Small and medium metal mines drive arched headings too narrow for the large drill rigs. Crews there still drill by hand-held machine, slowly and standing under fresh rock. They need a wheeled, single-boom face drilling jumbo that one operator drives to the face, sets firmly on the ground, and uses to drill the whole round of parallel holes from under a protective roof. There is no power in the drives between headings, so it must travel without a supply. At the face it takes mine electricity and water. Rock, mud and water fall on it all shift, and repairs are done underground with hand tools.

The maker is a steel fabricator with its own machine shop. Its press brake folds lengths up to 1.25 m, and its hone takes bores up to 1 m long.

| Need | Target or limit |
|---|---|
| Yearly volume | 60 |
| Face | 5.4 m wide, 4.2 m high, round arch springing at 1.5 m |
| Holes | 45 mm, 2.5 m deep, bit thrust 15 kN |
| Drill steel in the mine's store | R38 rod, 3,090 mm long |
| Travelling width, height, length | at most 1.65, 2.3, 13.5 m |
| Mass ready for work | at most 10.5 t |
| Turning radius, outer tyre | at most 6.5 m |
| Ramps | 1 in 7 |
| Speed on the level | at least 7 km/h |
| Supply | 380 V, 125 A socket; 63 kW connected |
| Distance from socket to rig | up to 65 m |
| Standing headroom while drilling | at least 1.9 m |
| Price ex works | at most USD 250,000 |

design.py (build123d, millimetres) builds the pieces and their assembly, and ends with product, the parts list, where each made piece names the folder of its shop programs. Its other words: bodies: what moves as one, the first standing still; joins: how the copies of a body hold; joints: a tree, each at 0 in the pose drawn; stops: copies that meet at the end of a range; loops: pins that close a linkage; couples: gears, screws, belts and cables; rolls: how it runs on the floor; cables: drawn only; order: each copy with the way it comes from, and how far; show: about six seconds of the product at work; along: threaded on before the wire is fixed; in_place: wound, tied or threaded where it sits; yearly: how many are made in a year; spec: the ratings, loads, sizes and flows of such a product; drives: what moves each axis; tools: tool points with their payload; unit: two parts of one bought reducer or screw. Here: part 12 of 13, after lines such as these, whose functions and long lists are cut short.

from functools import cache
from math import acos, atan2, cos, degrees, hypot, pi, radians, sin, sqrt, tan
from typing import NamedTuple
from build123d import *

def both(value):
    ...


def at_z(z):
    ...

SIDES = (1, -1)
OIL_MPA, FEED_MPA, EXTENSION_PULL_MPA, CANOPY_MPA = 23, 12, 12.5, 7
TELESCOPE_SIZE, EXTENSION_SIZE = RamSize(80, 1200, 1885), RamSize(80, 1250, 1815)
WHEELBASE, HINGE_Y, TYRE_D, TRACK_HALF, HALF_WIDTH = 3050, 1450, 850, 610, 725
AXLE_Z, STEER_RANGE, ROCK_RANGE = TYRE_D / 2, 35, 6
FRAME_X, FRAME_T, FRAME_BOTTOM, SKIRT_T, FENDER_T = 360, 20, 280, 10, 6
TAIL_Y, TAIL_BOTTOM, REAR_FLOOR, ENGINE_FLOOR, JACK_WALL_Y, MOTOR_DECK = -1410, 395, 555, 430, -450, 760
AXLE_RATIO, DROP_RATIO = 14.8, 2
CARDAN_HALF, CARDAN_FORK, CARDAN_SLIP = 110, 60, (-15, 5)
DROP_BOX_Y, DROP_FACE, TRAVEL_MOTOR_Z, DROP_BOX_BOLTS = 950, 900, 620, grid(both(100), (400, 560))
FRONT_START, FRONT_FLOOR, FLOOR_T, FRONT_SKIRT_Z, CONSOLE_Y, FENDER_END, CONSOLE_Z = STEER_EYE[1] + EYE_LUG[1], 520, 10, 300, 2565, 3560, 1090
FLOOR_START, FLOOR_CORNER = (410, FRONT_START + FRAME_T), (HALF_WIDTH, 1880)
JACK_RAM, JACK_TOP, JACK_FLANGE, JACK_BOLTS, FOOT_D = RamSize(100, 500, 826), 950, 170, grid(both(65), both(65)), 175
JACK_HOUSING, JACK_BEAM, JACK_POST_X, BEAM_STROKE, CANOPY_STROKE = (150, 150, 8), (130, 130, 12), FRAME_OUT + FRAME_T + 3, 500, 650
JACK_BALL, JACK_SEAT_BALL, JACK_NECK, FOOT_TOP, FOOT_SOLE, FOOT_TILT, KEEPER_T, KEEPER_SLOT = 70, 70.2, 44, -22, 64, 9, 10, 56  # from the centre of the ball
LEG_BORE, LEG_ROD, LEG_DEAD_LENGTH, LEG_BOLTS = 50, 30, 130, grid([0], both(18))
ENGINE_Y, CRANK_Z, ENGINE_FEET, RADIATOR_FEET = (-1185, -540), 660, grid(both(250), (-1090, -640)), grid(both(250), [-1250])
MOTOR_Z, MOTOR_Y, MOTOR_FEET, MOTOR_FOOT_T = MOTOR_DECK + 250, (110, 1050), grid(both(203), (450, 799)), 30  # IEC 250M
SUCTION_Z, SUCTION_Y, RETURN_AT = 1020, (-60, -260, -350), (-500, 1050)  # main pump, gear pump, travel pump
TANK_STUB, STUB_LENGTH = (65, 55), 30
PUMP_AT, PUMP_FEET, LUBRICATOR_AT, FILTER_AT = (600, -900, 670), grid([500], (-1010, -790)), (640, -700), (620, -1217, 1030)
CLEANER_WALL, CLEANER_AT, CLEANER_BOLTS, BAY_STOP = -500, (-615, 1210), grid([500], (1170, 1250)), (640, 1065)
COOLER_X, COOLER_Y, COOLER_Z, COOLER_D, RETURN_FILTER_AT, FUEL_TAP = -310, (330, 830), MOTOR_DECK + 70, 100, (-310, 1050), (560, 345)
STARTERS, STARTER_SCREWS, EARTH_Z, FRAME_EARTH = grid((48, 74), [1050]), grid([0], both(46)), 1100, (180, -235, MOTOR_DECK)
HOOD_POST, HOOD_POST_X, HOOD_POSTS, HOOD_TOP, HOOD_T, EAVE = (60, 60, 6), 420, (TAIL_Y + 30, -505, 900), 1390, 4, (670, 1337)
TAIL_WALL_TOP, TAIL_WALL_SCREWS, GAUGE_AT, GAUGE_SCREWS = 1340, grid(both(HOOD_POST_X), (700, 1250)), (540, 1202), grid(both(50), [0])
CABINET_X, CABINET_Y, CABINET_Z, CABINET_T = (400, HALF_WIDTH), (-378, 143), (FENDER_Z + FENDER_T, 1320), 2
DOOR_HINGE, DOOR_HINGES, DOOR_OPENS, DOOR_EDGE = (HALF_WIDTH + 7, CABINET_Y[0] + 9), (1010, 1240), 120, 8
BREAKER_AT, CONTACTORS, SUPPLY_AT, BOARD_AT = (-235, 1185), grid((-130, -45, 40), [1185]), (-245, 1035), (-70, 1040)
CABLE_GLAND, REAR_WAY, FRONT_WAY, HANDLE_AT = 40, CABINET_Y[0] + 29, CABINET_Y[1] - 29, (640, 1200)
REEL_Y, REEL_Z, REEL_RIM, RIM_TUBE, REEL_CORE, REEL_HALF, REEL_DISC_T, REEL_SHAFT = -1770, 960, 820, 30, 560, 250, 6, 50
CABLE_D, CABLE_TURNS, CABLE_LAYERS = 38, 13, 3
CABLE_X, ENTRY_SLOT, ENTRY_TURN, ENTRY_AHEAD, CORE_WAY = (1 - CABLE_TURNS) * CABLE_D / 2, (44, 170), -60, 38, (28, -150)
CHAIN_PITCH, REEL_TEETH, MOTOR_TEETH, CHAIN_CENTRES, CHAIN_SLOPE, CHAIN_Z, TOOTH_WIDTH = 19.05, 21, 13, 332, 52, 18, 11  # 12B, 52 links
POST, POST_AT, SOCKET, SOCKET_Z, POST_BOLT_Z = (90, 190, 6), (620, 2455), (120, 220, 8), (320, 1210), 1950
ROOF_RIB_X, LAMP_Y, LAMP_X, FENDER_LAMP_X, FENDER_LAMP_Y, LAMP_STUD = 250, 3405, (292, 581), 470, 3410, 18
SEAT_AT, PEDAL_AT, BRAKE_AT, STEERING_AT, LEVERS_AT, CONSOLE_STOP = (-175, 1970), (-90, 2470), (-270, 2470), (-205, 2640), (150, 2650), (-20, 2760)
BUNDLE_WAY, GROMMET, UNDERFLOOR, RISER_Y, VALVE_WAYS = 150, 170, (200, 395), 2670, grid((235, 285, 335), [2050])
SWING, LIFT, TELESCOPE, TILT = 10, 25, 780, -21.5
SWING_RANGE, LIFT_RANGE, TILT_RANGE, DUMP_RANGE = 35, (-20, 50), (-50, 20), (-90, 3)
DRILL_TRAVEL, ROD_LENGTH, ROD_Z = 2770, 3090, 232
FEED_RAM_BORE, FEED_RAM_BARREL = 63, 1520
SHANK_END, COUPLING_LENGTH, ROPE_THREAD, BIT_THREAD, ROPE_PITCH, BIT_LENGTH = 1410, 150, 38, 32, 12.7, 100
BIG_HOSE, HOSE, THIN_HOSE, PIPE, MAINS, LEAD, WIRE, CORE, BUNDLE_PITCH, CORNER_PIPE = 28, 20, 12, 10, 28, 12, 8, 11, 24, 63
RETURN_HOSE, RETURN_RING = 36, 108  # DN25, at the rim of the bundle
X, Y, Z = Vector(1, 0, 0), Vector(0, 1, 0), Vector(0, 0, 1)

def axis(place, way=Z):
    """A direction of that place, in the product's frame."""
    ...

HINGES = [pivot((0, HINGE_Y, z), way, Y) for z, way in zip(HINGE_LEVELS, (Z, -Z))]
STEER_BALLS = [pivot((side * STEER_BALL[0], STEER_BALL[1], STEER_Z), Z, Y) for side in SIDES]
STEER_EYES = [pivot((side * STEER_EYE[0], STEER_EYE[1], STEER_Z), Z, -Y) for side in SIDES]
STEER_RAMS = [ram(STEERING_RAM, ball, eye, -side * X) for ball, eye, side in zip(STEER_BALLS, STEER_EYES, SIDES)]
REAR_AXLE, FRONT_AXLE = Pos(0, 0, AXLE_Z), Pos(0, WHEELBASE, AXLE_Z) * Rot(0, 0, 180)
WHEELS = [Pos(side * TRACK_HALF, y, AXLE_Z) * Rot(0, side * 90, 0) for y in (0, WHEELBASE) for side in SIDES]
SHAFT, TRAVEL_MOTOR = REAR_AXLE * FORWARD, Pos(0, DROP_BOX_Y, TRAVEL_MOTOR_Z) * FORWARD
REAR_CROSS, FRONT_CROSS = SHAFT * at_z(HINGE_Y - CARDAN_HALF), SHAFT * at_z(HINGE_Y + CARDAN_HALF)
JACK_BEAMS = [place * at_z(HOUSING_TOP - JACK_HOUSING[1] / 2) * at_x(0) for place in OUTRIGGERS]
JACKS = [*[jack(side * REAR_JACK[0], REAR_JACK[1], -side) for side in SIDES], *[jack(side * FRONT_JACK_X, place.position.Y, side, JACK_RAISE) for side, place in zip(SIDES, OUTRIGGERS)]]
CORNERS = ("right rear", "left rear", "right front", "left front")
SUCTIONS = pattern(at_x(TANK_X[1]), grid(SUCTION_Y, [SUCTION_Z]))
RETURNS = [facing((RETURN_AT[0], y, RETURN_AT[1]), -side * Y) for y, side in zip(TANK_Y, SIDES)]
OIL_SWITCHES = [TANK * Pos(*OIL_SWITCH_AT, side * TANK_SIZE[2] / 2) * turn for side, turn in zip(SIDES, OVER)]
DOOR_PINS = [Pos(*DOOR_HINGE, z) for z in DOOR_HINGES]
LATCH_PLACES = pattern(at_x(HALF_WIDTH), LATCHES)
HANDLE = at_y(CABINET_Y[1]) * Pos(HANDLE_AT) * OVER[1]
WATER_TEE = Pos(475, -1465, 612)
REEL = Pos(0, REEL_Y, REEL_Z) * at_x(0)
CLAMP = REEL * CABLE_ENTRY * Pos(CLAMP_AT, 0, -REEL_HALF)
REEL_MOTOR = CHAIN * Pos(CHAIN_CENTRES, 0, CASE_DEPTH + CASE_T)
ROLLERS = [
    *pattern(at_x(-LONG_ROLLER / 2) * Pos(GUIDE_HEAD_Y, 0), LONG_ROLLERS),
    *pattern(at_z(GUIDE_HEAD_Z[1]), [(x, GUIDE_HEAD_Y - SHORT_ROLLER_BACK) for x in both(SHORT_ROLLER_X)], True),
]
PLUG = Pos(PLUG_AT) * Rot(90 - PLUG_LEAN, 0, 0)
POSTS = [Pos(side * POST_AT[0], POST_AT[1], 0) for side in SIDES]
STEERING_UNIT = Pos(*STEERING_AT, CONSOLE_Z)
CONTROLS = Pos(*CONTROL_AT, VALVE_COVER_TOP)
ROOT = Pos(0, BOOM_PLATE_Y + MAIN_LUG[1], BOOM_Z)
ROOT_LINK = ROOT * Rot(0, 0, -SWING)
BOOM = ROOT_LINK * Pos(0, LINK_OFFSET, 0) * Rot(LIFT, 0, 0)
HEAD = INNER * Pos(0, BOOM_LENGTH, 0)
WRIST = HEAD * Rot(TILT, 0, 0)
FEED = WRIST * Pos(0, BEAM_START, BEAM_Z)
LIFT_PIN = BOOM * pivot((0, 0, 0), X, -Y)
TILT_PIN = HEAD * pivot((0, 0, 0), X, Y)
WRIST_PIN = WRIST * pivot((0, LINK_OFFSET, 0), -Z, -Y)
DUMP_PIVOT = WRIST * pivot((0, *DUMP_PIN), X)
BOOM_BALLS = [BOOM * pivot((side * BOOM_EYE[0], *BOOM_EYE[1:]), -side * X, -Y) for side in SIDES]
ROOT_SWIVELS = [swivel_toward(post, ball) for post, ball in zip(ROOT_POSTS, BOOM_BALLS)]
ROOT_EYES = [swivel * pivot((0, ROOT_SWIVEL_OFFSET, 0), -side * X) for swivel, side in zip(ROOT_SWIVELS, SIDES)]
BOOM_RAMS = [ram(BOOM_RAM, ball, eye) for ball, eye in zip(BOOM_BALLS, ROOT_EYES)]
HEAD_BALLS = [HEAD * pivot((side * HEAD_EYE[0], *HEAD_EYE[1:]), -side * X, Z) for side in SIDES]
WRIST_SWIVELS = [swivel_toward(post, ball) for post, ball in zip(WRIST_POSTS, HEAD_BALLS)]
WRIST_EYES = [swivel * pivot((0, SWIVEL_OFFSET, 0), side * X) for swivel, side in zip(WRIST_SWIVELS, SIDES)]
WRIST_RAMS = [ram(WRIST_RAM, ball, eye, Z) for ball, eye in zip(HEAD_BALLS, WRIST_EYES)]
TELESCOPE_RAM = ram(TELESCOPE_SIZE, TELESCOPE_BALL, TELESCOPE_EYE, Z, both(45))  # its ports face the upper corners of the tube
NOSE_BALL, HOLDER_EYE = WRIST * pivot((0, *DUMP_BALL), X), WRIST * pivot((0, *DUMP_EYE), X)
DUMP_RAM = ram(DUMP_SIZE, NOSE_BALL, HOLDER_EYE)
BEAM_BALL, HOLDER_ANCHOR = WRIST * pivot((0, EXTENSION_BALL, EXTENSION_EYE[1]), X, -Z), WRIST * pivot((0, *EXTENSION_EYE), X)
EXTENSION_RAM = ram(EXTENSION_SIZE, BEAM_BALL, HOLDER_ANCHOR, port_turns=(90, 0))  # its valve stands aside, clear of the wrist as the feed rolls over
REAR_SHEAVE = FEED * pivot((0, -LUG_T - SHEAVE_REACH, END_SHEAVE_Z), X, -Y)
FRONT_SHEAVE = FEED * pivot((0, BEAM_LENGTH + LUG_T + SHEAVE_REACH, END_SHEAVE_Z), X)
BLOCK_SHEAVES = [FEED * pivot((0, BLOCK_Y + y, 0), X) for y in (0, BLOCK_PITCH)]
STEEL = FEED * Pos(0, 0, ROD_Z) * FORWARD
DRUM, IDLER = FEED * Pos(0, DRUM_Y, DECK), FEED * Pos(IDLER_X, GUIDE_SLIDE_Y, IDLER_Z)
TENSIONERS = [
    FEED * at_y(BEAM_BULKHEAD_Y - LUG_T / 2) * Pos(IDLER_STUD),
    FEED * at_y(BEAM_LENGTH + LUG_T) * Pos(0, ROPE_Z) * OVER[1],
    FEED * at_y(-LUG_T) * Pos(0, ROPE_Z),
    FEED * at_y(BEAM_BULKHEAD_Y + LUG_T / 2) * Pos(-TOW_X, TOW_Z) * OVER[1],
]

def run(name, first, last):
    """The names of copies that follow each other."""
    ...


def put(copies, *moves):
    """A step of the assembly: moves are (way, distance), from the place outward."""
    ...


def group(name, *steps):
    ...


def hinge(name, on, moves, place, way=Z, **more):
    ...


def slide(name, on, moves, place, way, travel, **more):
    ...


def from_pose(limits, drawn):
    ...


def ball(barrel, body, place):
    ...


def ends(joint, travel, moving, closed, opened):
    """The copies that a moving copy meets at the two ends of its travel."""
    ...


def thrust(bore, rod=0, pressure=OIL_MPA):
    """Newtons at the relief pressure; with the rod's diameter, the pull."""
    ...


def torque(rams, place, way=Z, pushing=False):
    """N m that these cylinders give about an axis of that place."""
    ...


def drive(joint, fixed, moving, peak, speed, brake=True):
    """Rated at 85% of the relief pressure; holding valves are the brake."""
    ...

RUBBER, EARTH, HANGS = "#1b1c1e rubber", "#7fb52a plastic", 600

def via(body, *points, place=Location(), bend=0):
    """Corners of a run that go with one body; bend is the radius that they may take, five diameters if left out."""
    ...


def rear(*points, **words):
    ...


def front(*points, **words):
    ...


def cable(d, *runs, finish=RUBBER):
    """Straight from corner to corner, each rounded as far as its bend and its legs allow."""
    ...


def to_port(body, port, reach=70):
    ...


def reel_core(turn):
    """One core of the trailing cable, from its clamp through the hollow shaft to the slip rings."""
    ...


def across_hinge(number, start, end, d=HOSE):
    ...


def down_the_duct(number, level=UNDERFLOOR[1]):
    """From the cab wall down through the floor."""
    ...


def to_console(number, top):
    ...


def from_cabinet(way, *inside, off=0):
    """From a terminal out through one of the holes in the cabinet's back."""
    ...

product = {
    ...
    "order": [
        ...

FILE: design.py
        group(
            "dump cylinder",
            group(
                "dump cylinder barrel",
                {"put": ["Dump barrel-1"]},
                put(["Barrel cap 80-4"], (axis(DUMP_RAM.barrel, -Z), 30)),
                put(["Ball eye-8"], (axis(DUMP_RAM.barrel, -Z), 30)),
                put(["Head ring 80-4"], (axis(DUMP_RAM.barrel), 30)),
            ),
            {"put": ["@dump cylinder barrel"]},
            put(["Eye bearing ring-8", "Eye bearing ball-8"], (axis(ROOT_LINK, X), 60)),
            group(
                "dump cylinder rod and gland",
                group(
                    "dump cylinder rod",
                    {"put": ["Dump rod-1"]},
                    put(["Rod eye-6"], (axis(DUMP_RAM.barrel), 20)),
                ),
                {"put": ["@dump cylinder rod"]},
                put(["Eye bush-6"], (axis(ROOT_LINK, X), 70)),
                group(
                    "dump cylinder gland",
                    {"put": ["Gland 80-3"]},
                    put(["Gland ring 80-4"], (axis(DUMP_RAM.barrel), 80)),
                    put(["Rod seal 80-4"], (axis(DUMP_RAM.barrel), 60)),
                    put(["Wiper 80-4"], (axis(DUMP_RAM.barrel), 30)),
                ),
                put(["@dump cylinder gland"], (axis(DUMP_RAM.barrel, -Z), 140)),
                put(["Piston O-ring-4"], (axis(DUMP_RAM.barrel), 750)),
                put(["Piston 80-4"], (axis(DUMP_RAM.barrel, -Z), 40)),
                put(["Piston seal 80-4"], (axis(DUMP_RAM.barrel), 760)),
                put(["Screw M20x60-12"], (axis(DUMP_RAM.barrel, -Z), 100)),
            ),
            put(["@dump cylinder rod and gland"], (axis(DUMP_RAM.barrel), 180)),
            put(["Holding valve-9"], (axis(DUMP_RAM.barrel, Y), 40)),
        ),
        put(["@dump cylinder"], (axis(DUMP_RAM.barrel, Y), 190)),
        put(["Boss pin-3"], (axis(ROOT_LINK, -X), 250)),
        put(["Grease nipple-34"], (axis(ROOT_LINK, -X), 30)),
        put(["Pin cap-15"], (axis(ROOT_LINK, X), 30)),
        put(["Pin screw-24"], (axis(ROOT_LINK, X), 60)),
        put(["Boss pin-4"], (axis(ROOT_LINK, -X), 250)),
        put(["Grease nipple-35"], (axis(ROOT_LINK, -X), 30)),
        put(["Pin cap-16"], (axis(ROOT_LINK, X), 30)),
        put(["Pin screw-25"], (axis(ROOT_LINK, X), 60)),
        group(
            "extension cylinder",
            group(
                "extension cylinder barrel",
                {"put": ["Extension barrel-1"]},
                put(["Barrel cap 80-5"], (axis(WRIST, -Y), 30)),
                put(["Ball eye-9"], (axis(WRIST, -Y), 30)),
                put(["Head ring 80-5"], (axis(WRIST, Y), 20)),
            ),
            {"put": ["@extension cylinder barrel"]},
            put(["Eye bearing ring-9", "Eye bearing ball-9"], (axis(ROOT_LINK, X), 60)),
            group(
                "extension cylinder rod and gland",
                group(
                    "extension cylinder rod",
                    {"put": ["Extension rod-1"]},
                    put(["Rod eye-7"], (axis(WRIST, Y), 30)),
                ),
                {"put": ["@extension cylinder rod"]},
                put(["Eye bush-7"], (axis(ROOT_LINK, X), 70)),
                group(
                    "extension cylinder gland",
                    {"put": ["Gland 80-4"]},
                    put(["Gland ring 80-5"], (axis(WRIST, Y), 80)),
                    put(["Rod seal 80-5"], (axis(WRIST, Y), 60)),
                    put(["Wiper 80-5"], (axis(WRIST, Y), 30)),
                ),
                put(["@extension cylinder gland"], (axis(WRIST, -Y), 1280)),
                put(["Piston O-ring-5"], (axis(WRIST, Y), 1720)),
                put(["Piston 80-5"], (axis(WRIST, -Y), 40)),
                put(["Piston seal 80-5"], (axis(WRIST, Y), 1740)),
                put(["Screw M20x60-13"], (axis(WRIST, -Y), 90)),
            ),
            put(["@extension cylinder rod and gland"], (axis(WRIST, Y), 1320)),
            put(["Holding valve-10"], (axis(ROOT_LINK, -X), 40)),
        ),
        put(["@extension cylinder"], (axis(WRIST, -Y), 1180)),
        put(["Boss pin-5"], (axis(ROOT_LINK, -X), 250)),
        put(["Grease nipple-36"], (axis(ROOT_LINK, -X), 30)),
        put(["Pin cap-17"], (axis(ROOT_LINK, X), 30)),
        put(["Pin screw-26"], (axis(ROOT_LINK, X), 50)),
        group(
            "feed",
            {"put": ["Feed beam-1"]},
            put(["Nut bar-1", "Nut bar-2"], (axis(WRIST, -Y), 560)),
            put(run("Rail strip", 1, 4), (axis(WRIST, -Y), 2140)),
            put(run("Rail strip", 5, 8), (axis(WRIST, Y), 2140)),
            put(["Block shoe-1"], (axis(WRIST), 40)),
            put(["Shoe screw-1", "Shoe screw-2"], (axis(WRIST), 60)),
            group(
                "drill unit",
                group(
                    "drill carriage",
                    {"put": ["Drill carriage-1"]},
                    put(["Vee pad-5", "Vee pad-6"], (axis(WRIST, -Y), 310)),
                    put(["Vee shim-5", "Vee shim-6"], (axis(WRIST, -Y), 310)),
                    put(["Vee pad-7", "Vee pad-8"], (axis(WRIST, Y), 310)),
                    put(["Vee shim-7", "Vee shim-8"], (axis(WRIST, Y), 310)),
                    put(["Vee screw-9", "Vee screw-10", "Vee screw-13", "Vee screw-14"], (axis(ROOT_LINK, X), 60)),
                    put(["Vee screw-11", "Vee screw-12", "Vee screw-15", "Vee screw-16"], (axis(ROOT_LINK, -X), 60)),
                ),
                {"put": ["@drill carriage"]},
                put(["Rope anchor-1"], (axis(WRIST, Y), 70)),
                put(["Rope anchor-2"], (axis(WRIST, -Y), 70)),
                put(run("Screw M10x35", 7, 10), (axis(WRIST), 60)),
                group(
                    "saddle",
                    {"put": ["Saddle base-1"]},
                    put(["Saddle ring-1"], (axis(WRIST), 20)),
                    put(["Hose clamp plate-1"], (axis(WRIST), 30)),
                ),
                put(["@saddle"], (axis(WRIST), 30)),
                put(run("Screw M12x40", 11, 18), (axis(WRIST), 70)),
                put(["Rock drill-1", "Drill shank-1"], (axis(WRIST, -Y), 1100)),
                put(["Screw M20x60-14", "Screw M20x60-15"], (axis(WRIST, Y), 150)),
                put(["Screw M12x40-19", "Screw M12x40-20"], (axis(WRIST), 260)),
            ),
            put(["@drill unit"], (axis(WRIST, Y), 3930)),
            group(
                "drum unit",
                group(
                    "drum slide",
                    {"put": ["Short slide-3"]},
                    put(["Vee pad-9", "Vee pad-10"], (axis(WRIST, -Y), 310)),
                    put(["Vee shim-9", "Vee shim-10"], (axis(WRIST, -Y), 310)),
                    put(["Vee screw-17", "Vee screw-18"], (axis(ROOT_LINK, X), 60)),
                    put(["Vee screw-19", "Vee screw-20"], (axis(ROOT_LINK, -X), 60)),
                ),
                {"put": ["@drum slide"]},
                group(
                    "drum plate",
                    {"put": ["Drum plate-1"]},
                    put(["Drum axle-1"], (axis(WRIST), 50)),
                ),
                put(["@drum plate"], (axis(WRIST), 30)),
                put(run("Screw M12x40", 21, 24), (axis(WRIST), 60)),
                group(
                    "hose drum with bushes",
                    group(
                        "hose drum",
                        {"put": ["Drum hub-1"]},
                        put(["Drum flange-2"], (axis(WRIST), 130)),
                        put(["Hose drum-1"], (axis(WRIST, -Z), 130)),
                        put(["Hose drum-2"], (axis(WRIST), 130)),
                        put(["Drum flange-1"], (axis(WRIST, -Z), 30)),
                        put(["Drum flange-3"], (axis(WRIST), 30)),
                    ),
                    {"put": ["@hose drum"]},
                    put(["Eye bush-8"], (axis(WRIST), 60)),
                    put(["Eye bush-9"], (axis(WRIST, -Z), 60)),
                ),
                put(["@hose drum with bushes"], (axis(WRIST), 230)),
                put(["Pin cap-18"], (axis(WRIST), 20)),
                put(["Grease screw-1"], (axis(WRIST), 60)),
            ),
            put(["@drum unit"], (axis(WRIST, -Y), 340)),
            put(["Block shoe-2"], (axis(WRIST), 40)),
            put(["Shoe screw-3", "Shoe screw-4"], (axis(WRIST), 60)),
            group(
                "middle guide",
                group(
                    "guide slide",
                    {"put": ["Short slide-4"]},
                    put(["Vee pad-11", "Vee pad-12"], (axis(WRIST, -Y), 320)),
                    put(["Vee shim-11", "Vee shim-12"], (axis(WRIST, -Y), 320)),
                    put(["Vee screw-21", "Vee screw-22"], (axis(ROOT_LINK, X), 60)),
                    put(["Vee screw-23", "Vee screw-24"], (axis(ROOT_LINK, -X), 60)),
                ),
                {"put": ["@guide slide"]},
                group(
                    "guide stand",
                    {"put": ["Guide base-1"]},
                    put(["Guide stand-1"], (axis(WRIST), 20)),
                    put(["Idler axle-1"], (axis(WRIST), 40)),
                ),
                put(["@guide stand"], (axis(WRIST), 30)),
                group(
                    "idler",
                    {"put": ["Block sheave-1"]},
                    put(["Eye bush-10"], (axis(WRIST), 70)),
                ),
                put(["@idler"], (axis(WRIST), 70)),
                put(["Pin cap-19"], (axis(WRIST), 20)),
                put(["Grease screw-2"], (axis(WRIST), 50)),
                put(run("Bolt M12x30", 19, 22), (axis(WRIST), 60)),
                put(["Rod guide-1"], (axis(WRIST, -Y), 30), (-Y, 320)),
                put(["Screw M10x35-11", "Screw M10x35-12"], (axis(WRIST, -Y), 60)),
            ),
            put(["@middle guide"], (axis(WRIST, Y), 1720)),
            group(
                "tie bar",
                {"put": ["Tie bar-1"]},
                put(run("Tie spacer", 1, 2), (axis(ROOT_LINK, X), 20)),
            ),
            put(["@tie bar"], (axis(ROOT_LINK, -X), 30)),
            put(run("Screw M10x35", 13, 16), (axis(ROOT_LINK, -X), 70)),
            group(
                "beam bulkhead",
                {"put": ["Bulkhead foot-1"]},
                put(["Beam bulkhead-1"], (axis(ROOT_LINK, -X), 20)),
                put(run("Bulkhead stay", 1, 2), (axis(ROOT_LINK, -X), 20)),
            ),
            put(["@beam bulkhead"], (axis(ROOT_LINK, -X), 120)),
            put(run("Screw M10x25", 9, 16), (axis(ROOT_LINK, -X), 130)),
            put([*run("Large union", 1, 4), *run("Small union", 1, 8)], (axis(WRIST, -Y), 60)),
            put(["Bolt M8x30-29"], (axis(WRIST), 60)),

            put(["Tensioner bolt-1"], (axis(TENSIONERS[0]), 150)),
            put(["Tensioner nut-1"], (axis(TENSIONERS[0], -Z), 130)),
            put(["Rope tensioner-1"], (axis(TENSIONERS[0], -Z), 40)),
            put(["Tensioner bolt-2"], (axis(TENSIONERS[3]), 150)),
            put(["Tensioner nut-2"], (axis(TENSIONERS[3], -Z), 130)),
            put(["Rope tensioner-2"], (axis(TENSIONERS[3], -Z), 40)),
        ),
        put(["@feed"], (axis(WRIST, Y), 2920)),
        group(
            "feed drive",
            group(
                "nose",
                {"put": ["Beam end plate-1"]},
                put(["Nose cheek-1", "Nose cheek-2"], (axis(WRIST, Y), 20)),
                put(["Nose plate-1"], (axis(WRIST, Y), 20)),
                put(["Pin stop-27"], (axis(FRONT_SHEAVE, -Z), 30)),
            ),
            {"put": ["@nose"]},
            put(["Tensioner bolt-3"], (axis(TENSIONERS[1]), 150)),
            put(["Tensioner nut-3"], (axis(TENSIONERS[1], -Z), 130)),
            put(["Rope tensioner-3"], (axis(TENSIONERS[1], -Z), 40)),
            put(["Feed cylinder-1", "Feed cylinder rod-1"], (axis(WRIST, -Y), 20)),
            put(["Screw M10x45-15", "Screw M10x45-16"], (axis(WRIST, Y), 45), (axis(WRIST, -Z), 160)),
            group(
                "sheave block",
                {"put": ["Block bridge-1"]},
                put(["Block cheek-1", "Block cheek-2"], (axis(WRIST, -Y), 30)),
                put(["Pin stop-25"], (axis(BLOCK_SHEAVES[0], -Z), 30)),
                put(["Pin stop-26"], (axis(BLOCK_SHEAVES[1], -Z), 30)),
            ),
            put(["@sheave block"], (axis(WRIST, -Y), 20)),
            put(["Screw M16x40-9"], (axis(WRIST, -Y), 70)),
            put(["Block shoe-3"], (axis(ROOT_LINK, X), 30)),
            put(["Block shoe-4"], (axis(ROOT_LINK, -X), 30)),
            put(["Shoe screw-5", "Shoe screw-6"], (axis(ROOT_LINK, X), 60)),
            put(["Shoe screw-7", "Shoe screw-8"], (axis(ROOT_LINK, -X), 60)),
            group(
                "return sheave",
                {"put": ["Block sheave-2"]},
                put(["Eye bush-11"], (axis(ROOT_LINK, X), 70)),
            ),
            put(["@return sheave"], (axis(WRIST, -Y), 130)),
            put(["Eye pin-11"], (axis(ROOT_LINK, -X), 110)),
            put(["Grease nipple-37"], (axis(ROOT_LINK, -X), 30)),
            put(["Pin cap-20"], (axis(ROOT_LINK, X), 30)),
            put(["Pin screw-27"], (axis(ROOT_LINK, X), 60)),
            group(
                "feed sheave",
                {"put": ["Block sheave-3"]},
                put(["Eye bush-12"], (axis(ROOT_LINK, X), 70)),
            ),
            put(["@feed sheave"], (axis(WRIST), 140)),
            put(["Eye pin-12"], (axis(ROOT_LINK, -X), 110)),
            put(["Grease nipple-38"], (axis(ROOT_LINK, -X), 30)),
            put(["Pin cap-21"], (axis(ROOT_LINK, X), 30)),
            put(["Pin screw-28"], (axis(ROOT_LINK, X), 60)),
            group(
                "front sheave",
                {"put": ["End sheave-1"]},
                put(["Eye bush-13"], (axis(ROOT_LINK, X), 70)),
            ),
            put(["@front sheave"], (axis(WRIST, -Z), 230)),
            put(["Eye pin-13"], (axis(ROOT_LINK, -X), 110)),
            put(["Grease nipple-39"], (axis(ROOT_LINK, -X), 30)),
            put(["Pin cap-22"], (axis(ROOT_LINK, X), 30)),
            put(["Pin screw-29"], (axis(ROOT_LINK, X), 60)),
        ),
        put(["@feed drive"], (axis(WRIST, Y), 1920)),
        put(run("Screw M10x45", 17, 20), (axis(WRIST, Y), 280)),
        put(["Nose pad-1"], (axis(WRIST, Y), 20)),
        put(["Bolt M16x40-21"], (axis(WRIST, -Y), 45), (axis(WRIST), 250)),
        put(["Rod guide-2"], (axis(WRIST, -Y), 30), (-Y, 60)),
        put(["Screw M10x35-17", "Screw M10x35-18"], (axis(WRIST, -Y), 40), (-Y, 50)),
        group(
            "feed tail",
            group(
                "tail fork",
                {"put": ["Beam end plate-2"]},
                put(["Nose cheek-3", "Nose cheek-4"], (axis(WRIST, -Y), 30)),
                put(["Pin stop-28"], (axis(REAR_SHEAVE, -Z), 30)),
            ),
            {"put": ["@tail fork"]},
            put(["Tensioner bolt-4"], (axis(TENSIONERS[2]), 150)),
            put(["Tensioner nut-4"], (axis(TENSIONERS[2], -Z), 130)),
            put(["Rope tensioner-4"], (axis(TENSIONERS[2], -Z), 40)),
            group(
                "rear sheave",
                {"put": ["End sheave-2"]},
                put(["Eye bush-14"], (axis(ROOT_LINK, X), 70)),
            ),
            put(["@rear sheave"], (axis(WRIST, -Y), 150)),
            put(["Eye pin-14"], (axis(ROOT_LINK, -X), 110)),
            put(["Grease nipple-40"], (axis(ROOT_LINK, -X), 30)),
            put(["Pin cap-23"], (axis(ROOT_LINK, X), 30)),
            put(["Pin screw-30"], (axis(ROOT_LINK, X), 60)),
        ),
        put(["@feed tail"], (axis(WRIST, -Y), 100)),
        put(run("Screw M10x45", 21, 24), (axis(WRIST, -Y), 70)),
        group(
            "sheave cover",
            {"put": ["Sheave cover half-1"]},
            put(["Sheave cover half-2"], (axis(ROOT_LINK, -X), 30)),
        ),
        put(["@sheave cover"], (axis(WRIST, -Y), 230)),
        put(["Bolt M8x16-33", "Bolt M8x16-34"], (axis(ROOT_LINK, X), 40)),
        put(["Bolt M8x16-35", "Bolt M8x16-36"], (axis(ROOT_LINK, -X), 40)),
        group(
            "extension bracket",
            {"put": ["Extension bracket-1"]},
            put(["Long lug-3", "Long lug-4"], (axis(WRIST, -Z), 30)),
            put(["Pin stop-29"], (axis(BEAM_BALL, -Z), 30)),
        ),
        put(["@extension bracket"], (axis(WRIST, -Z), 30), (axis(WRIST, -Y), 190)),
        put(["Extension bracket screw-1"], (axis(WRIST, -Z), 50), (axis(ROOT_LINK, X), 90)),
        put(["Extension bracket screw-2", "Extension bracket screw-4"], (axis(WRIST, -Z), 60), (axis(WRIST, -Y), 20)),
        put(["Extension bracket screw-3"], (axis(WRIST, -Z), 51), (axis(ROOT_LINK, -X), 90)),
        put(["Eye pin-15"], (axis(ROOT_LINK, -X), 150)),
        put(["Grease nipple-41"], (axis(ROOT_LINK, -X), 60)),
        put(["Pin cap-24"], (axis(ROOT_LINK, X), 60)),
        put(["Pin screw-31"], (axis(ROOT_LINK, X), 90)),
        put(["Coupling sleeve-1"], (axis(WRIST, Y), 80), (axis(WRIST), 80)),
        put(["Drill rod-1"], (axis(WRIST, Y), 3110)),
        put(["Drill bit-1"], (axis(WRIST, Y), 90)),
    ],
    "joints": [
        # Carrier
        hinge("steering", "rear frame", "front frame", HINGES[0], range=[-STEER_RANGE, STEER_RANGE]),
        hinge("rocking", "rear frame", "rear axle", REAR_AXLE, Y, range=[-ROCK_RANGE, ROCK_RANGE], holds_by="load"),  # the ground rocks it, and the frame's notches stop it
        hinge("right rear wheel", "rear axle", "right rear wheel", Pos(WHEELS[0].position), -X),
        hinge("left rear wheel", "rear axle", "left rear wheel", Pos(WHEELS[1].position), -X),
        hinge("right front wheel", "front frame", "right front wheel", Pos(WHEELS[2].position), -X),
        hinge("left front wheel", "front frame", "left front wheel", Pos(WHEELS[3].position), -X),
        hinge("travel rotor", "rear frame", "travel rotor", TRAVEL_MOTOR),
        hinge("drive shaft", "rear frame", "drive shaft", SHAFT * at_z(DROP_BOX_Y)),
        hinge("rear cross", "drive shaft", "rear cross", REAR_CROSS, X),
        hinge("cardan sleeve", "rear cross", "cardan sleeve", REAR_CROSS, Y),
        slide("cardan slip", "cardan sleeve", "cardan stub", REAR_CROSS, Z, CARDAN_SLIP),
        hinge("front cross", "cardan stub", "front cross", FRONT_CROSS, Y),
        hinge("front shaft", "front frame", "front shaft", SHAFT * at_z(FLOOR_START[1])),
        hinge("right steering eye", "front frame", "right steering rod", STEER_EYES[0]),
        slide("right steering cylinder", "right steering rod", "right steering barrel", STEER_RAMS[0].barrel, -Z, STEER_RAMS[0].travel),
        slide("right jack beam", "front frame", "right jack beam", JACK_BEAMS[0], Z, (0, BEAM_STROKE)),
        hinge("left steering eye", "front frame", "left steering rod", STEER_EYES[1]),
        slide("left steering cylinder", "left steering rod", "left steering barrel", STEER_RAMS[1].barrel, -Z, STEER_RAMS[1].travel),
        slide("left jack beam", "front frame", "left jack beam", JACK_BEAMS[1], Z, (0, BEAM_STROKE)),
        slide("right rear jack", "rear frame", "right rear jack", JACKS[0].barrel, Z, JACKS[0].travel),
        slide("left rear jack", "rear frame", "left rear jack", JACKS[1].barrel, Z, JACKS[1].travel),
        slide("right front jack", "right jack beam", "right front jack", JACKS[2].barrel, Z, JACKS[2].travel),
        slide("left front jack", "left jack beam", "left front jack", JACKS[3].barrel, Z, JACKS[3].travel),
        *[{**hinge(f"{corner} foot", f"{corner} jack", f"{corner} foot", leg.rod, range=[-FOOT_TILT, FOOT_TILT], slack=True), "type": "ball"} for corner, leg in zip(CORNERS, JACKS)],
        slide("canopy", "front frame", "canopy", POSTS[0] * at_z(SOCKET_Z[1]), Z, (0, CANOPY_STROKE)),
        hinge("steering wheel", "front frame", "steering wheel", STEERING_UNIT),
        hinge("reel", "rear frame", "reel", REEL),
        hinge("reel rotor", "rear frame", "reel rotor", REEL_MOTOR),
        *[hinge(f"{name} roller", "rear frame", f"{name} roller", place) for name, place in zip(("lower", "upper", "right", "left"), ROLLERS)],
        hinge("door", "rear frame", "door", DOOR_PINS[0], -Z, range=[0, DOOR_OPENS], after={"lower latch": 90, "upper latch": 90}, holds_by=["Latch cam-1", "Door frame-1"]),
        hinge("lower latch", "door", "lower latch", LATCH_PLACES[0]),
        hinge("upper latch", "door", "upper latch", LATCH_PLACES[1]),
        # Boom. It has its whole range only on the jacks, with their beams out; on the wheels alone the rig tips at full reach to one side.
        hinge("swing", "front frame", "root link", ROOT, -Z, range=from_pose((-SWING_RANGE, SWING_RANGE), SWING)),
        hinge("lift", "root link", "boom", BOOM, X, range=from_pose(LIFT_RANGE, LIFT)),
        slide("telescope", "boom", "inner boom", TELESCOPE_RAM.barrel, Z, TELESCOPE_RAM.travel),
        hinge("tilt", "inner boom", "wrist link", HEAD, X, range=from_pose(TILT_RANGE, TILT)),
        hinge("wrist swing", "wrist link", "wrist", WRIST_PIN, range=[-SWING_RANGE, SWING_RANGE]),
        hinge("roll-over", "wrist", "roll arm", WRIST, Y, range=[-180, 180]),
        hinge("dump", "roll arm", "holder", DUMP_PIVOT, range=list(DUMP_RANGE)),
        hinge("right boom swivel", "front frame", "right root swivel", ROOT_SWIVELS[0]),
        hinge("right boom eye", "right root swivel", "right boom rod", ROOT_EYES[0]),
        slide("right boom cylinder", "right boom rod", "right boom barrel", BOOM_RAMS[0].barrel, -Z, BOOM_RAMS[0].travel),
        hinge("left boom swivel", "front frame", "left root swivel", ROOT_SWIVELS[1]),
        hinge("left boom eye", "left root swivel", "left boom rod", ROOT_EYES[1]),
        slide("left boom cylinder", "left boom rod", "left boom barrel", BOOM_RAMS[1].barrel, -Z, BOOM_RAMS[1].travel),
        hinge("right wrist swivel", "wrist", "right wrist swivel", WRIST_SWIVELS[0]),
        hinge("right wrist eye", "right wrist swivel", "right wrist rod", WRIST_EYES[0]),
        slide("right wrist cylinder", "right wrist rod", "right wrist barrel", WRIST_RAMS[0].barrel, -Z, WRIST_RAMS[0].travel),
        hinge("left wrist swivel", "wrist", "left wrist swivel", WRIST_SWIVELS[1]),
        hinge("left wrist eye", "left wrist swivel", "left wrist rod", WRIST_EYES[1]),
        slide("left wrist cylinder", "left wrist rod", "left wrist barrel", WRIST_RAMS[1].barrel, -Z, WRIST_RAMS[1].travel),
        hinge("dump eye", "holder", "dump rod", HOLDER_EYE),
        slide("dump cylinder", "dump rod", "dump barrel", DUMP_RAM.barrel, -Z, DUMP_RAM.travel),
        # Feed
        slide("extension", "holder", "beam", EXTENSION_RAM.barrel, -Z, EXTENSION_RAM.travel),
        slide("feed", "beam", "carriage", FEED, Y, (0, DRILL_TRAVEL)),
        hinge("drill", "carriage", "drill steel", STEEL, -Z),  # it turns to the left, which tightens its threads
        slide("feed cylinder", "beam", "sheave block", FEED, -Y, (0, DRILL_TRAVEL / 2)),
        slide("drum slide", "beam", "drum slide", FEED, Y, (0, DRILL_TRAVEL / 2)),
        hinge("hose drum", "drum slide", "hose drum", DRUM),
        hinge("idler", "drum slide", "idler", IDLER),
        hinge("rear sheave", "beam", "rear sheave", REAR_SHEAVE),
        hinge("front sheave", "beam", "front sheave", FRONT_SHEAVE),
        hinge("return sheave", "sheave block", "return sheave", BLOCK_SHEAVES[0]),
        hinge("feed sheave", "sheave block", "feed sheave", BLOCK_SHEAVES[1]),
    ],
    "loops": [
        *[{"between": ["front cross", "front shaft"], "at": list(FRONT_CROSS.position + side * 41 * X), "axis": list(X)} for side in SIDES],
        ball("right steering barrel", "rear frame", STEER_BALLS[0]),
        ball("right boom barrel", "boom", BOOM_BALLS[0]),
        ball("right wrist barrel", "inner boom", HEAD_BALLS[0]),
        ball("left steering barrel", "rear frame", STEER_BALLS[1]),
        ball("left boom barrel", "boom", BOOM_BALLS[1]),
        ball("left wrist barrel", "inner boom", HEAD_BALLS[1]),
        ball("dump barrel", "roll arm", NOSE_BALL),
    ],
    "stops": [
        *ends("rocking", (-ROCK_RANGE, ROCK_RANGE), "Rear axle-1", "Rear side-1", "Rear side-2"),
        *ends("swing", from_pose((-SWING_RANGE, SWING_RANGE), SWING), "Root link-1", "Swing stop-1", "Swing stop-1"),
        *ends("cardan slip", CARDAN_SLIP, "Cardan stub-1", "Cardan sleeve-1", "Cardan sleeve-1"),
        *ends("canopy", (0, CANOPY_STROKE), "Canopy cylinder rod-1", "Canopy cylinder-1", "Canopy cylinder-1"),
        {"joint": "door", "at": 0, "between": ["Cabinet door-1", "Door gasket-1"]},
        {"joint": "door", "at": DOOR_OPENS, "between": ["Hinge leaf-1", "Hinge post-1"]},
        *ends("right jack beam", (0, BEAM_STROKE), "Beam cylinder rod-1", "Beam cylinder-1", "Beam cylinder-1"),
        *ends("left jack beam", (0, BEAM_STROKE), "Beam cylinder rod-2", "Beam cylinder-2", "Beam cylinder-2"),
        *ends("right rear jack", JACKS[0].travel, "Piston 100-1", "Barrel cap 100-1", "Gland 100-1"),
        *ends("left rear jack", JACKS[1].travel, "Piston 100-2", "Barrel cap 100-2", "Gland 100-2"),
        *ends("right front jack", JACKS[2].travel, "Piston 100-3", "Barrel cap 100-3", "Gland 100-3"),
        *ends("left front jack", JACKS[3].travel, "Piston 100-4", "Barrel cap 100-4", "Gland 100-4"),
        *ends("right steering cylinder", STEER_RAMS[0].travel, "Piston 80-1", "Barrel cap 80-1", "Gland 80-1"),
        *ends("left steering cylinder", STEER_RAMS[1].travel, "Piston 80-2", "Barrel cap 80-2", "Gland 80-2"),
        *ends("right boom cylinder", BOOM_RAMS[0].travel, "Piston 100-5", "Barrel cap 100-5", "Gland 100-5"),
        *ends("left boom cylinder", BOOM_RAMS[1].travel, "Piston 100-6", "Barrel cap 100-6", "Gland 100-6"),
        *ends("right wrist cylinder", WRIST_RAMS[0].travel, "Piston 100-7", "Barrel cap 100-7", "Gland 100-7"),
        *ends("left wrist cylinder", WRIST_RAMS[1].travel, "Piston 100-8", "Barrel cap 100-8", "Gland 100-8"),
        *ends("dump cylinder", DUMP_RAM.travel, "Piston 80-4", "Barrel cap 80-4", "Gland 80-3"),
        *ends("telescope", TELESCOPE_RAM.travel, "Piston 80-3", "Barrel cap 80-3", "Steady gland-1"),
        *ends("extension", EXTENSION_RAM.travel, "Piston 80-5", "Barrel cap 80-5", "Gland 80-4"),
        *ends("feed cylinder", (0, DRILL_TRAVEL / 2), "Feed cylinder rod-1", "Feed cylinder-1", "Feed cylinder-1"),
        *[{"joint": "feed", "at": at, "between": pair} for at, pair in ((0, ["Rope anchor-2", "Block shoe-1"]), (DRILL_TRAVEL, ["Rope anchor-1", "Block shoe-2"]))],
    ],
    "couples": [
        {"follows": "drive shaft", "drive": "right rear wheel", "ratio": AXLE_RATIO, "between": ["Axle pinion-1", "Wheel hub-1"], "unit": True},
        {"follows": "travel rotor", "drive": "drive shaft", "ratio": -DROP_RATIO, "between": ["Drop box pinion-1", "Drop box wheel-1"], "unit": True},
        {"follows": "left rear wheel", "drive": "drive shaft", "ratio": 1 / AXLE_RATIO, "between": ["Wheel hub-2", "Axle pinion-1"], "unit": True},
        {"follows": "right front wheel", "drive": "front shaft", "ratio": 1 / AXLE_RATIO, "between": ["Wheel hub-3", "Axle pinion-2"], "unit": True},
        {"follows": "left front wheel", "drive": "front shaft", "ratio": 1 / AXLE_RATIO, "between": ["Wheel hub-4", "Axle pinion-2"], "unit": True},
        {"follows": "reel rotor", "drive": "reel", "between": ["Reel motor shaft-1", "Reel sprocket-1"], "belt": "Reel chain-1"},
        # The cylinder drives the carriage through the ropes, and the carriage the drum slide through two more.
        {"follows": "feed cylinder", "drive": "feed", "ratio": 0.5, "cable": True},
        {"follows": "drum slide", "drive": "feed", "ratio": 0.5, "cable": True},
    ],
    "rolls": {
        "along": list(Y),
        "wheels": [["right rear wheel", "Tyre-1"], ["left rear wheel", "Tyre-2"], ["right front wheel", "Tyre-3"], ["left front wheel", "Tyre-4"]],
        "driven_by": "right rear wheel",
    },
    "drives": [
        drive("right rear wheel", "Travel motor-1", "Travel motor shaft-1", 80 * 42 / (2 * pi) * DROP_RATIO * AXLE_RATIO * 0.85, 290),
        drive("right jack beam", "Beam cylinder-1", "Beam cylinder rod-1", thrust(LEG_BORE, LEG_ROD), 100),
        drive("left jack beam", "Beam cylinder-2", "Beam cylinder rod-2", thrust(LEG_BORE, LEG_ROD), 100),
        drive("right rear jack", "Jack barrel-1", "Piston 100-1", thrust(JACK_RAM.bore), 60),
        drive("left rear jack", "Jack barrel-2", "Piston 100-2", thrust(JACK_RAM.bore), 60),
        drive("right front jack", "Jack barrel-3", "Piston 100-3", thrust(JACK_RAM.bore), 60),
        drive("left front jack", "Jack barrel-4", "Piston 100-4", thrust(JACK_RAM.bore), 60),
        drive("canopy", "Canopy cylinder-1", "Canopy cylinder rod-1", 2 * thrust(LEG_BORE, 0, CANOPY_MPA), 60),
        drive("reel", "Reel motor-1", "Reel motor shaft-1", 250 * 10 / (2 * pi) * REEL_TEETH / MOTOR_TEETH * 0.9, 240, brake=False),  # 250 cm3 at 10 MPa
        drive("steering", "Steering barrel-1", "Piston 80-1", torque(STEER_RAMS[:1], HINGES[0]) * 2, 12, brake=False),
        # The two cylinders of a tripod lift with equal strokes, and swing with opposite ones; each is named here for one axis
        drive("swing", "Boom barrel-1", "Piston 100-5", torque(BOOM_RAMS, ROOT), 12),
        {**drive("lift", "Boom barrel-2", "Piston 100-6", torque(BOOM_RAMS, LIFT_PIN, pushing=True), 7), "with": "swing"},
        drive("tilt", "Wrist barrel-1", "Piston 100-7", torque(WRIST_RAMS, TILT_PIN), 11),
        {**drive("wrist swing", "Wrist barrel-2", "Piston 100-8", torque(WRIST_RAMS, WRIST_PIN), 15), "with": "tilt"},
        drive("dump", "Dump barrel-1", "Piston 80-4", torque([DUMP_RAM], DUMP_PIVOT, pushing=True), 10),
        drive("telescope", "Telescope barrel-1", "Piston 80-3", thrust(TELESCOPE_SIZE.bore, TELESCOPE_SIZE.rod), 150),
        drive("roll-over", "Roll actuator shaft-1", "Roll actuator housing-1", 10200, 20),  # its valves hold 2.5 times as much
        drive("extension", "Extension barrel-1", "Piston 80-5", thrust(EXTENSION_SIZE.bore, EXTENSION_SIZE.rod, EXTENSION_PULL_MPA), 150),  # it pulls the feed to the rock, and pushes it back with 25 kN
        drive("feed", "Feed cylinder-1", "Feed cylinder rod-1", thrust(FEED_RAM_BORE, 0, FEED_MPA) / 2, 300),
        drive("drill", "Rock drill-1", "Drill shank-1", 780, 1320, brake=False),
    ],
    "tools": [{"on": "Drill bit-1", "at": list((STEEL * at_z(SHANK_END + ROD_LENGTH)).position), "payload_kg": 170}],
    # Supply. 380 V, 125 A from the mine: plug, trailing cable, its cores through drum and shaft to the slip rings, 4 x 35 mm2 to the 125 A breaker
    #   with earth-leakage trip, whose handle is outside the cabinet. The cable is paid out for drilling: with one layer left on the reel it bears 130 A.
    #   While more than 13 turns are on the reel, the geared switch in the slip rings breaks the coil line of the main contactor, by two pilot cores in the cable from there to the cabinet.
    #   Pump motor 55 kW, 103 A: main, star and delta contactors (60 A each) with overload relay, 7 x 16 mm2.
    #   Compressor and water pump, 4 kW and 8 A each: each through its own starter with overload trip, and its pressure switch, 4 x 2.5 mm2.
    #   Cabinet, door and frame each have an earth stud; the motors are earthed through their cables.
    # 24 V, 20 A from the cabinet's power supply, or from the two batteries and the engine's alternator while tramming.
    #   Relay board, fused at 3.15 A: J2 both stop buttons in series, J3 both oil switches in series, J4 fuel and brake valves, J5 and J6 the contactors and starters,
    #   J7 the start and stop buttons of the control panel. The motors hold themselves in, and stay off after a stop, an oil trip or a power cut until they are started again.
    #   A stop button drops the contactors, shuts the fuel off and lets the spring brakes on. Six lamps take 10 A through the front harness.
    #   The starter hangs on the batteries by 35 mm2, behind a 250 A fuse and isolator; the fan is driven by the engine. The rig has no encoders.
    #   The control panel beside the seat works the solenoids of jacks, jack beams, canopy, reel and parking brake, and starts and stops the motors.
    # Oil, 23 MPa. The motor's main pump (148 L/min) feeds the drilling valves, and its gear pump (47 L/min) the lever valves;
    #   the engine's gear pump (35 L/min) feeds the steering unit, the tramming valves and the levers in turn. All of it returns through cooler and filter.
    #   The control panel pilots percussion, rotation and flushing, and the last lever the feed, all in the drilling valve block. The steering unit turns 4.2 times from lock to lock.
    #   Feed 12 MPa by a reducing valve, which a jamming rod reverses; canopy 7 MPa, extension 12.5 MPa pulling and 5 pushing, by port reliefs; travel 42 MPa, in a closed loop. Every cylinder of boom and jacks has its holding valve.
    "cables": [
        # Trailing cable and mains
        cable(CABLE_D, via("reel", (228, -1530, 640)), rear((228, -1730, 470), (215, -2060, 510), (215, -2215, 830), (225, -2215, 1170), (330, -1990, 1470), bend=HANGS), rear((0, 0, 170), (0, 0, 105), place=PLUG, bend=HANGS), finish="#edc23e rubber"),
        cable(CABLE_D, via("reel", (0, 190, CABLE_X + REEL_HALF), (0, -70, CABLE_X + REEL_HALF), place=CLAMP), finish="#edc23e rubber"),
        *[reel_core(turn) for turn in range(45, 360, 90)],
        cable(MAINS, rear((-480, REEL_Y + 95, REEL_Z), (-480, -1610, REEL_Z), (-530, -1490, 850), (-530, -1300, 850), (-360, -800, 900), (-350, -420, 900), (-100, -420, 900), (150, -400, 1230), (260, REAR_WAY, 1230), (478, REAR_WAY, 1230), (505, -275, 1215))),
        # In the cabinet: breaker to contactors and power supply, power supply to board, board to coils
        cable(LEAD, rear((485, -215, 1224), (485, -215, 1285), (485, -125, 1285), (485, -125, 1224))),
        cable(WIRE, rear((464, -329, 1226), (464, -329, 1300), (440, -155, 1300), (440, -155, 1236))),  # the pilot cores of the reel's switch, from the mains cable to the main contactor
        *[cable(LEAD, rear((450, y, 1236), (450, y, 1290), (450, y + 85, 1290), (450, y + 85, 1236))) for y in (-140, -55)],
        cable(WIRE, rear((450, -235, 1120), (450, -235, 1080))),
        cable(WIRE, rear((425, -184, 1060), (425, -136, 1060))),
        *[cable(WIRE, rear((425, -4, z), (425, 25 + k * 9, z), (425, 25 + k * 9, 1098 + k * 9), (425, y, 1098 + k * 9), (425, y, 1134))) for k, (y, z) in enumerate(((-130, 1042), (-45, 1023)))],
        *[cable(WIRE, rear((440, y, 1134), (440, y, 1089))) for y, _ in STARTERS],
        cable(WIRE, rear((425, -4, 1049), (440, 12, 1049), (440, STARTERS[0][0] - 11, 1049))),
        cable(WIRE, rear((0, 0, -12), (0, 0, -90), place=HANDLE), rear((600, *BREAKER_AT), (503, *BREAKER_AT)), finish="zinc steel"),  # the flexible shaft of the breaker's handle
        # Earth: from the mains to the cabinet, and on to its door and to the frame
        cable(WIRE, rear((505, -280, 1205), (620, -280, 1205), (620, -280, EARTH_Z), (620, CABINET_Y[0] + 27, EARTH_Z)), finish=EARTH),
        cable(WIRE, rear((628, CABINET_Y[0] + 14, EARTH_Z - 6), (640, -350, 990), (660, -290, 990)), via("door", (660, -250, EARTH_Z), (HALF_WIDTH - 27, -250, EARTH_Z)), finish=EARTH),
        cable(WIRE, rear((612, CABINET_Y[0] + 14, EARTH_Z - 6), (560, REAR_WAY - 9, 1030), (300, REAR_WAY - 9, 1030), (180, -300, 860), (*FRAME_EARTH[:2], 860), (*FRAME_EARTH[:2], MOTOR_DECK + 25)), finish=EARTH),
        # From the cabinet: motor, compressor, water pump, stop button, oil switches, engine panel, front harness
        cable(MAINS, rear((510, 72, 1205), (470, FRONT_WAY, 1230), (200, FRONT_WAY, 1230), (40, 150, 1290), (40, 330, 1290))),
        cable(LEAD, from_cabinet(4, (518, STARTERS[1][0], 1065), (560, STARTERS[1][0], 1065), (560, FRONT_WAY, 1138), off=8), rear((345, FRONT_WAY, 1138), (345, 400, 1055), (465, 400, 1055))),
        cable(LEAD, from_cabinet(1, (518, STARTERS[0][0], 1065), (560, STARTERS[0][0], 1065), (560, 0, 1138), (560, REAR_WAY, 1138), off=8), rear((345, REAR_WAY, 1138), (345, -560, 1050), (440, -900, 950), (440, -900, 755))),
        cable(WIRE, from_cabinet(1, (425, -136, 1041), (425, -166, 1041), (520, -166, 1041), (520, -200, 1102), (520, -300, 1102), (520, REAR_WAY, 1122), off=-8), rear((360, REAR_WAY, 1122), (360, -430, 1065), (BAY_STOP[0], -430, BAY_STOP[1]), (BAY_STOP[0], CLEANER_WALL + 10, BAY_STOP[1]))),
        cable(WIRE, from_cabinet(0, (425, -136, 1022), (425, -166, 1022), (522, -168, 1022), (522, REAR_WAY, 1038), off=8), rear((330, REAR_WAY, 1038), (200, -470, 1290), (-250, -480, 1290)), to_port("rear frame", OIL_SWITCHES[0] * at_z(30), 50)),
        cable(WIRE, to_port("rear frame", OIL_SWITCHES[0] * at_z(30), 40)[::-1], rear((-305, -465, 1260), (-305, 940, 1260)), to_port("rear frame", OIL_SWITCHES[1] * at_z(30), 70)),
        cable(LEAD, from_cabinet(0, (500, -306, 1022), (500, REAR_WAY, 1022), off=-8), rear((320, REAR_WAY, 1022), (340, -800, 1022), (GAUGE_AT[0], -1300, GAUGE_AT[1]), (GAUGE_AT[0], TAIL_Y - HOOD_T, GAUGE_AT[1]))),
        across_hinge(7, from_cabinet(3, (428, -7, 1060), (570, -7, 1060), (570, FRONT_WAY, 1030)) + rear((330, FRONT_WAY, 1030), (345, 160, 860)), to_console(7, 900) + front((CONSOLE_STOP[0], 2740, 930), (*CONSOLE_STOP, 1010), (*CONSOLE_STOP, CONSOLE_Z - 10)), LEAD),
        # The start and stop buttons: from their terminal beside the front harness, and up into the control panel
        across_hinge(16, from_cabinet(3, (428, -20, 1073), (590, -20, 1073), (590, FRONT_WAY, 1040), off=10) + rear((300, FRONT_WAY, 1040), (290, 160, 860)), down_the_duct(16, 430) + front(*[(VALVE_WAYS[0][0] - 12, VALVE_WAYS[0][1], z) for z in (430, 800)]) + front((-14, -14, -90), (-14, -14, 0), place=CONTROLS), WIRE),
        # Engine and batteries
        cable(WIRE, rear((GAUGE_AT[0] - 8, TAIL_Y - HOOD_T, GAUGE_AT[1]), (GAUGE_AT[0] - 8, -1350, GAUGE_AT[1]), (340, -1180, 1280), (-280, -1150, 1280), (-290, -1050, 950), (-235, -1050, 950))),
        cable(LEAD, rear((-450, -1095, 795), (-450, -1095, 845), (-670, -923, 845), (-670, -923, 795))),
        cable(LEAD, rear((-450, -901, 810), (-450, -820, 810), (-330, -760, 700), (-255, -760, 700)), finish="#b3261e rubber"),
        cable(LEAD, rear((-670, -1095, 795), (-670, -1095, 845), (-670, -1280, 845), (-670, -1280, REAR_FLOOR))),
        # Lamps
        *[cable(WIRE, front((*CONSOLE_STOP, CONSOLE_Z - 10), (CONSOLE_STOP[0], CONSOLE_STOP[1] + 10, 1040), (side * 60, 3290, 1045), (side * 330, 3290, 1045), (side * FENDER_LAMP_X, FENDER_LAMP_Y, 1040), (side * FENDER_LAMP_X, FENDER_LAMP_Y, CONSOLE_Z - LAMP_STUD))) for side in SIDES],
        cable(PIPE, front((-POST_AT[0], POST_AT[1] - SOCKET[1] / 2, 1150), (-POST_AT[0], 2270, 1150), (-POST_AT[0], 2270, 700), (-POST_AT[0], 2120, 700)), via("canopy", (-POST_AT[0], 2120, 2000), (-520, 2300, 2000), (-520, 3200, 2000), (-LAMP_X[1], 3290, 1940), (-LAMP_X[1], LAMP_Y - 40, 1940))),
        *[cable(WIRE, via("canopy", (a + 15, LAMP_Y - 40, 1960), (a + 15, LAMP_Y - 90, 1990), (b - 15, LAMP_Y - 90, 1990), (b - 15, LAMP_Y - 40, 1960))) for a, b in ((-LAMP_X[1], -LAMP_X[0]), (-LAMP_X[0], LAMP_X[0]), LAMP_X)],
        # Suction and travel hoses
        *[cable(d, rear((0, 0, STUB_LENGTH), place=port), rear((x, port.position.Y, SUCTION_Z))) for d, port, x in zip((TANK_STUB[0], 45), SUCTIONS, (-90, -55))],

        *[cable(32, rear((x, ENGINE_Y[1] + 220, 640), (x, DROP_BOX_Y - 240, 640))) for x in both(40)],
        cable(45, rear((0, 0, STUB_LENGTH), (0, 0, 160), place=SUCTIONS[2]), rear((-230, -400, CRANK_Z), (-75, -400, CRANK_Z))),
        # Leak oil of both piston pumps to the tank
        cable(THIN_HOSE, rear((0, -420, CRANK_Z + 75), (0, -420, 800), (-200, -465, 1050), (RETURN_AT[0], -465, RETURN_AT[1])), rear((0, 0, STUB_LENGTH), place=RETURNS[0])),
        cable(THIN_HOSE, rear((0, -100, MOTOR_Z + 90), (0, -100, 1160), (-200, -465, 1160), (-300, -465, RETURN_AT[1]))),
        # Return oil through cooler and filter to the tank; water through the cooler
        cable(RETURN_HOSE, rear((COOLER_X, COOLER_Y[1] - 60, COOLER_Z + 65), (COOLER_X, COOLER_Y[1] - 60, 1150), (*RETURN_FILTER_AT, 1150), (*RETURN_FILTER_AT, MOTOR_DECK + 245))),
        cable(RETURN_HOSE, rear((COOLER_X - 55, RETURN_FILTER_AT[1], 850), (RETURN_AT[0], 975, 850), (RETURN_AT[0], 975, RETURN_AT[1])), rear((0, 0, STUB_LENGTH), place=RETURNS[1])),
        cable(HOSE, rear((640, -750, 820), (640, -660, 820), (420, -640, 870), (322, -400, 870), (-250, -290, 830), (COOLER_X, 150, COOLER_Z), (COOLER_X, COOLER_Y[0], COOLER_Z))),
        # The mine's water comes in by a coupling and a tee with a drain cock, and goes to the pump's strainer
        cable(46, rear((0, -190, 0), (0, -75, 0), place=WATER_TEE), finish="stainless steel"),
        cable(34, rear((0, -75, 0), (0, 85, 0), place=WATER_TEE), finish="brass"),
        cable(30, rear((0, 0, 0), (0, 0, -110), place=WATER_TEE), finish="brass"),
        cable(32, rear((0, 85, 0), (0, 140, 0), place=WATER_TEE), rear((635, -1250, PUMP_AT[2] - 10), (635, PUMP_AT[1] - 220, PUMP_AT[2] - 10))),
        # Fuel from both tanks through the filter to the engine; coolant to and from the radiator
        cable(THIN_HOSE, rear(*[(x, *FUEL_TAP) for x in both(FRAME_X)])),
        cable(THIN_HOSE, rear((FRAME_X, *FUEL_TAP), (130, *FUEL_TAP), (130, FUEL_TAP[0], 610), (125, -300, 610), (320, -450, 660), (320, -1100, 700), (480, FILTER_AT[1], FILTER_AT[2] - 20), (FILTER_AT[0] - 50, FILTER_AT[1], FILTER_AT[2] - 20))),
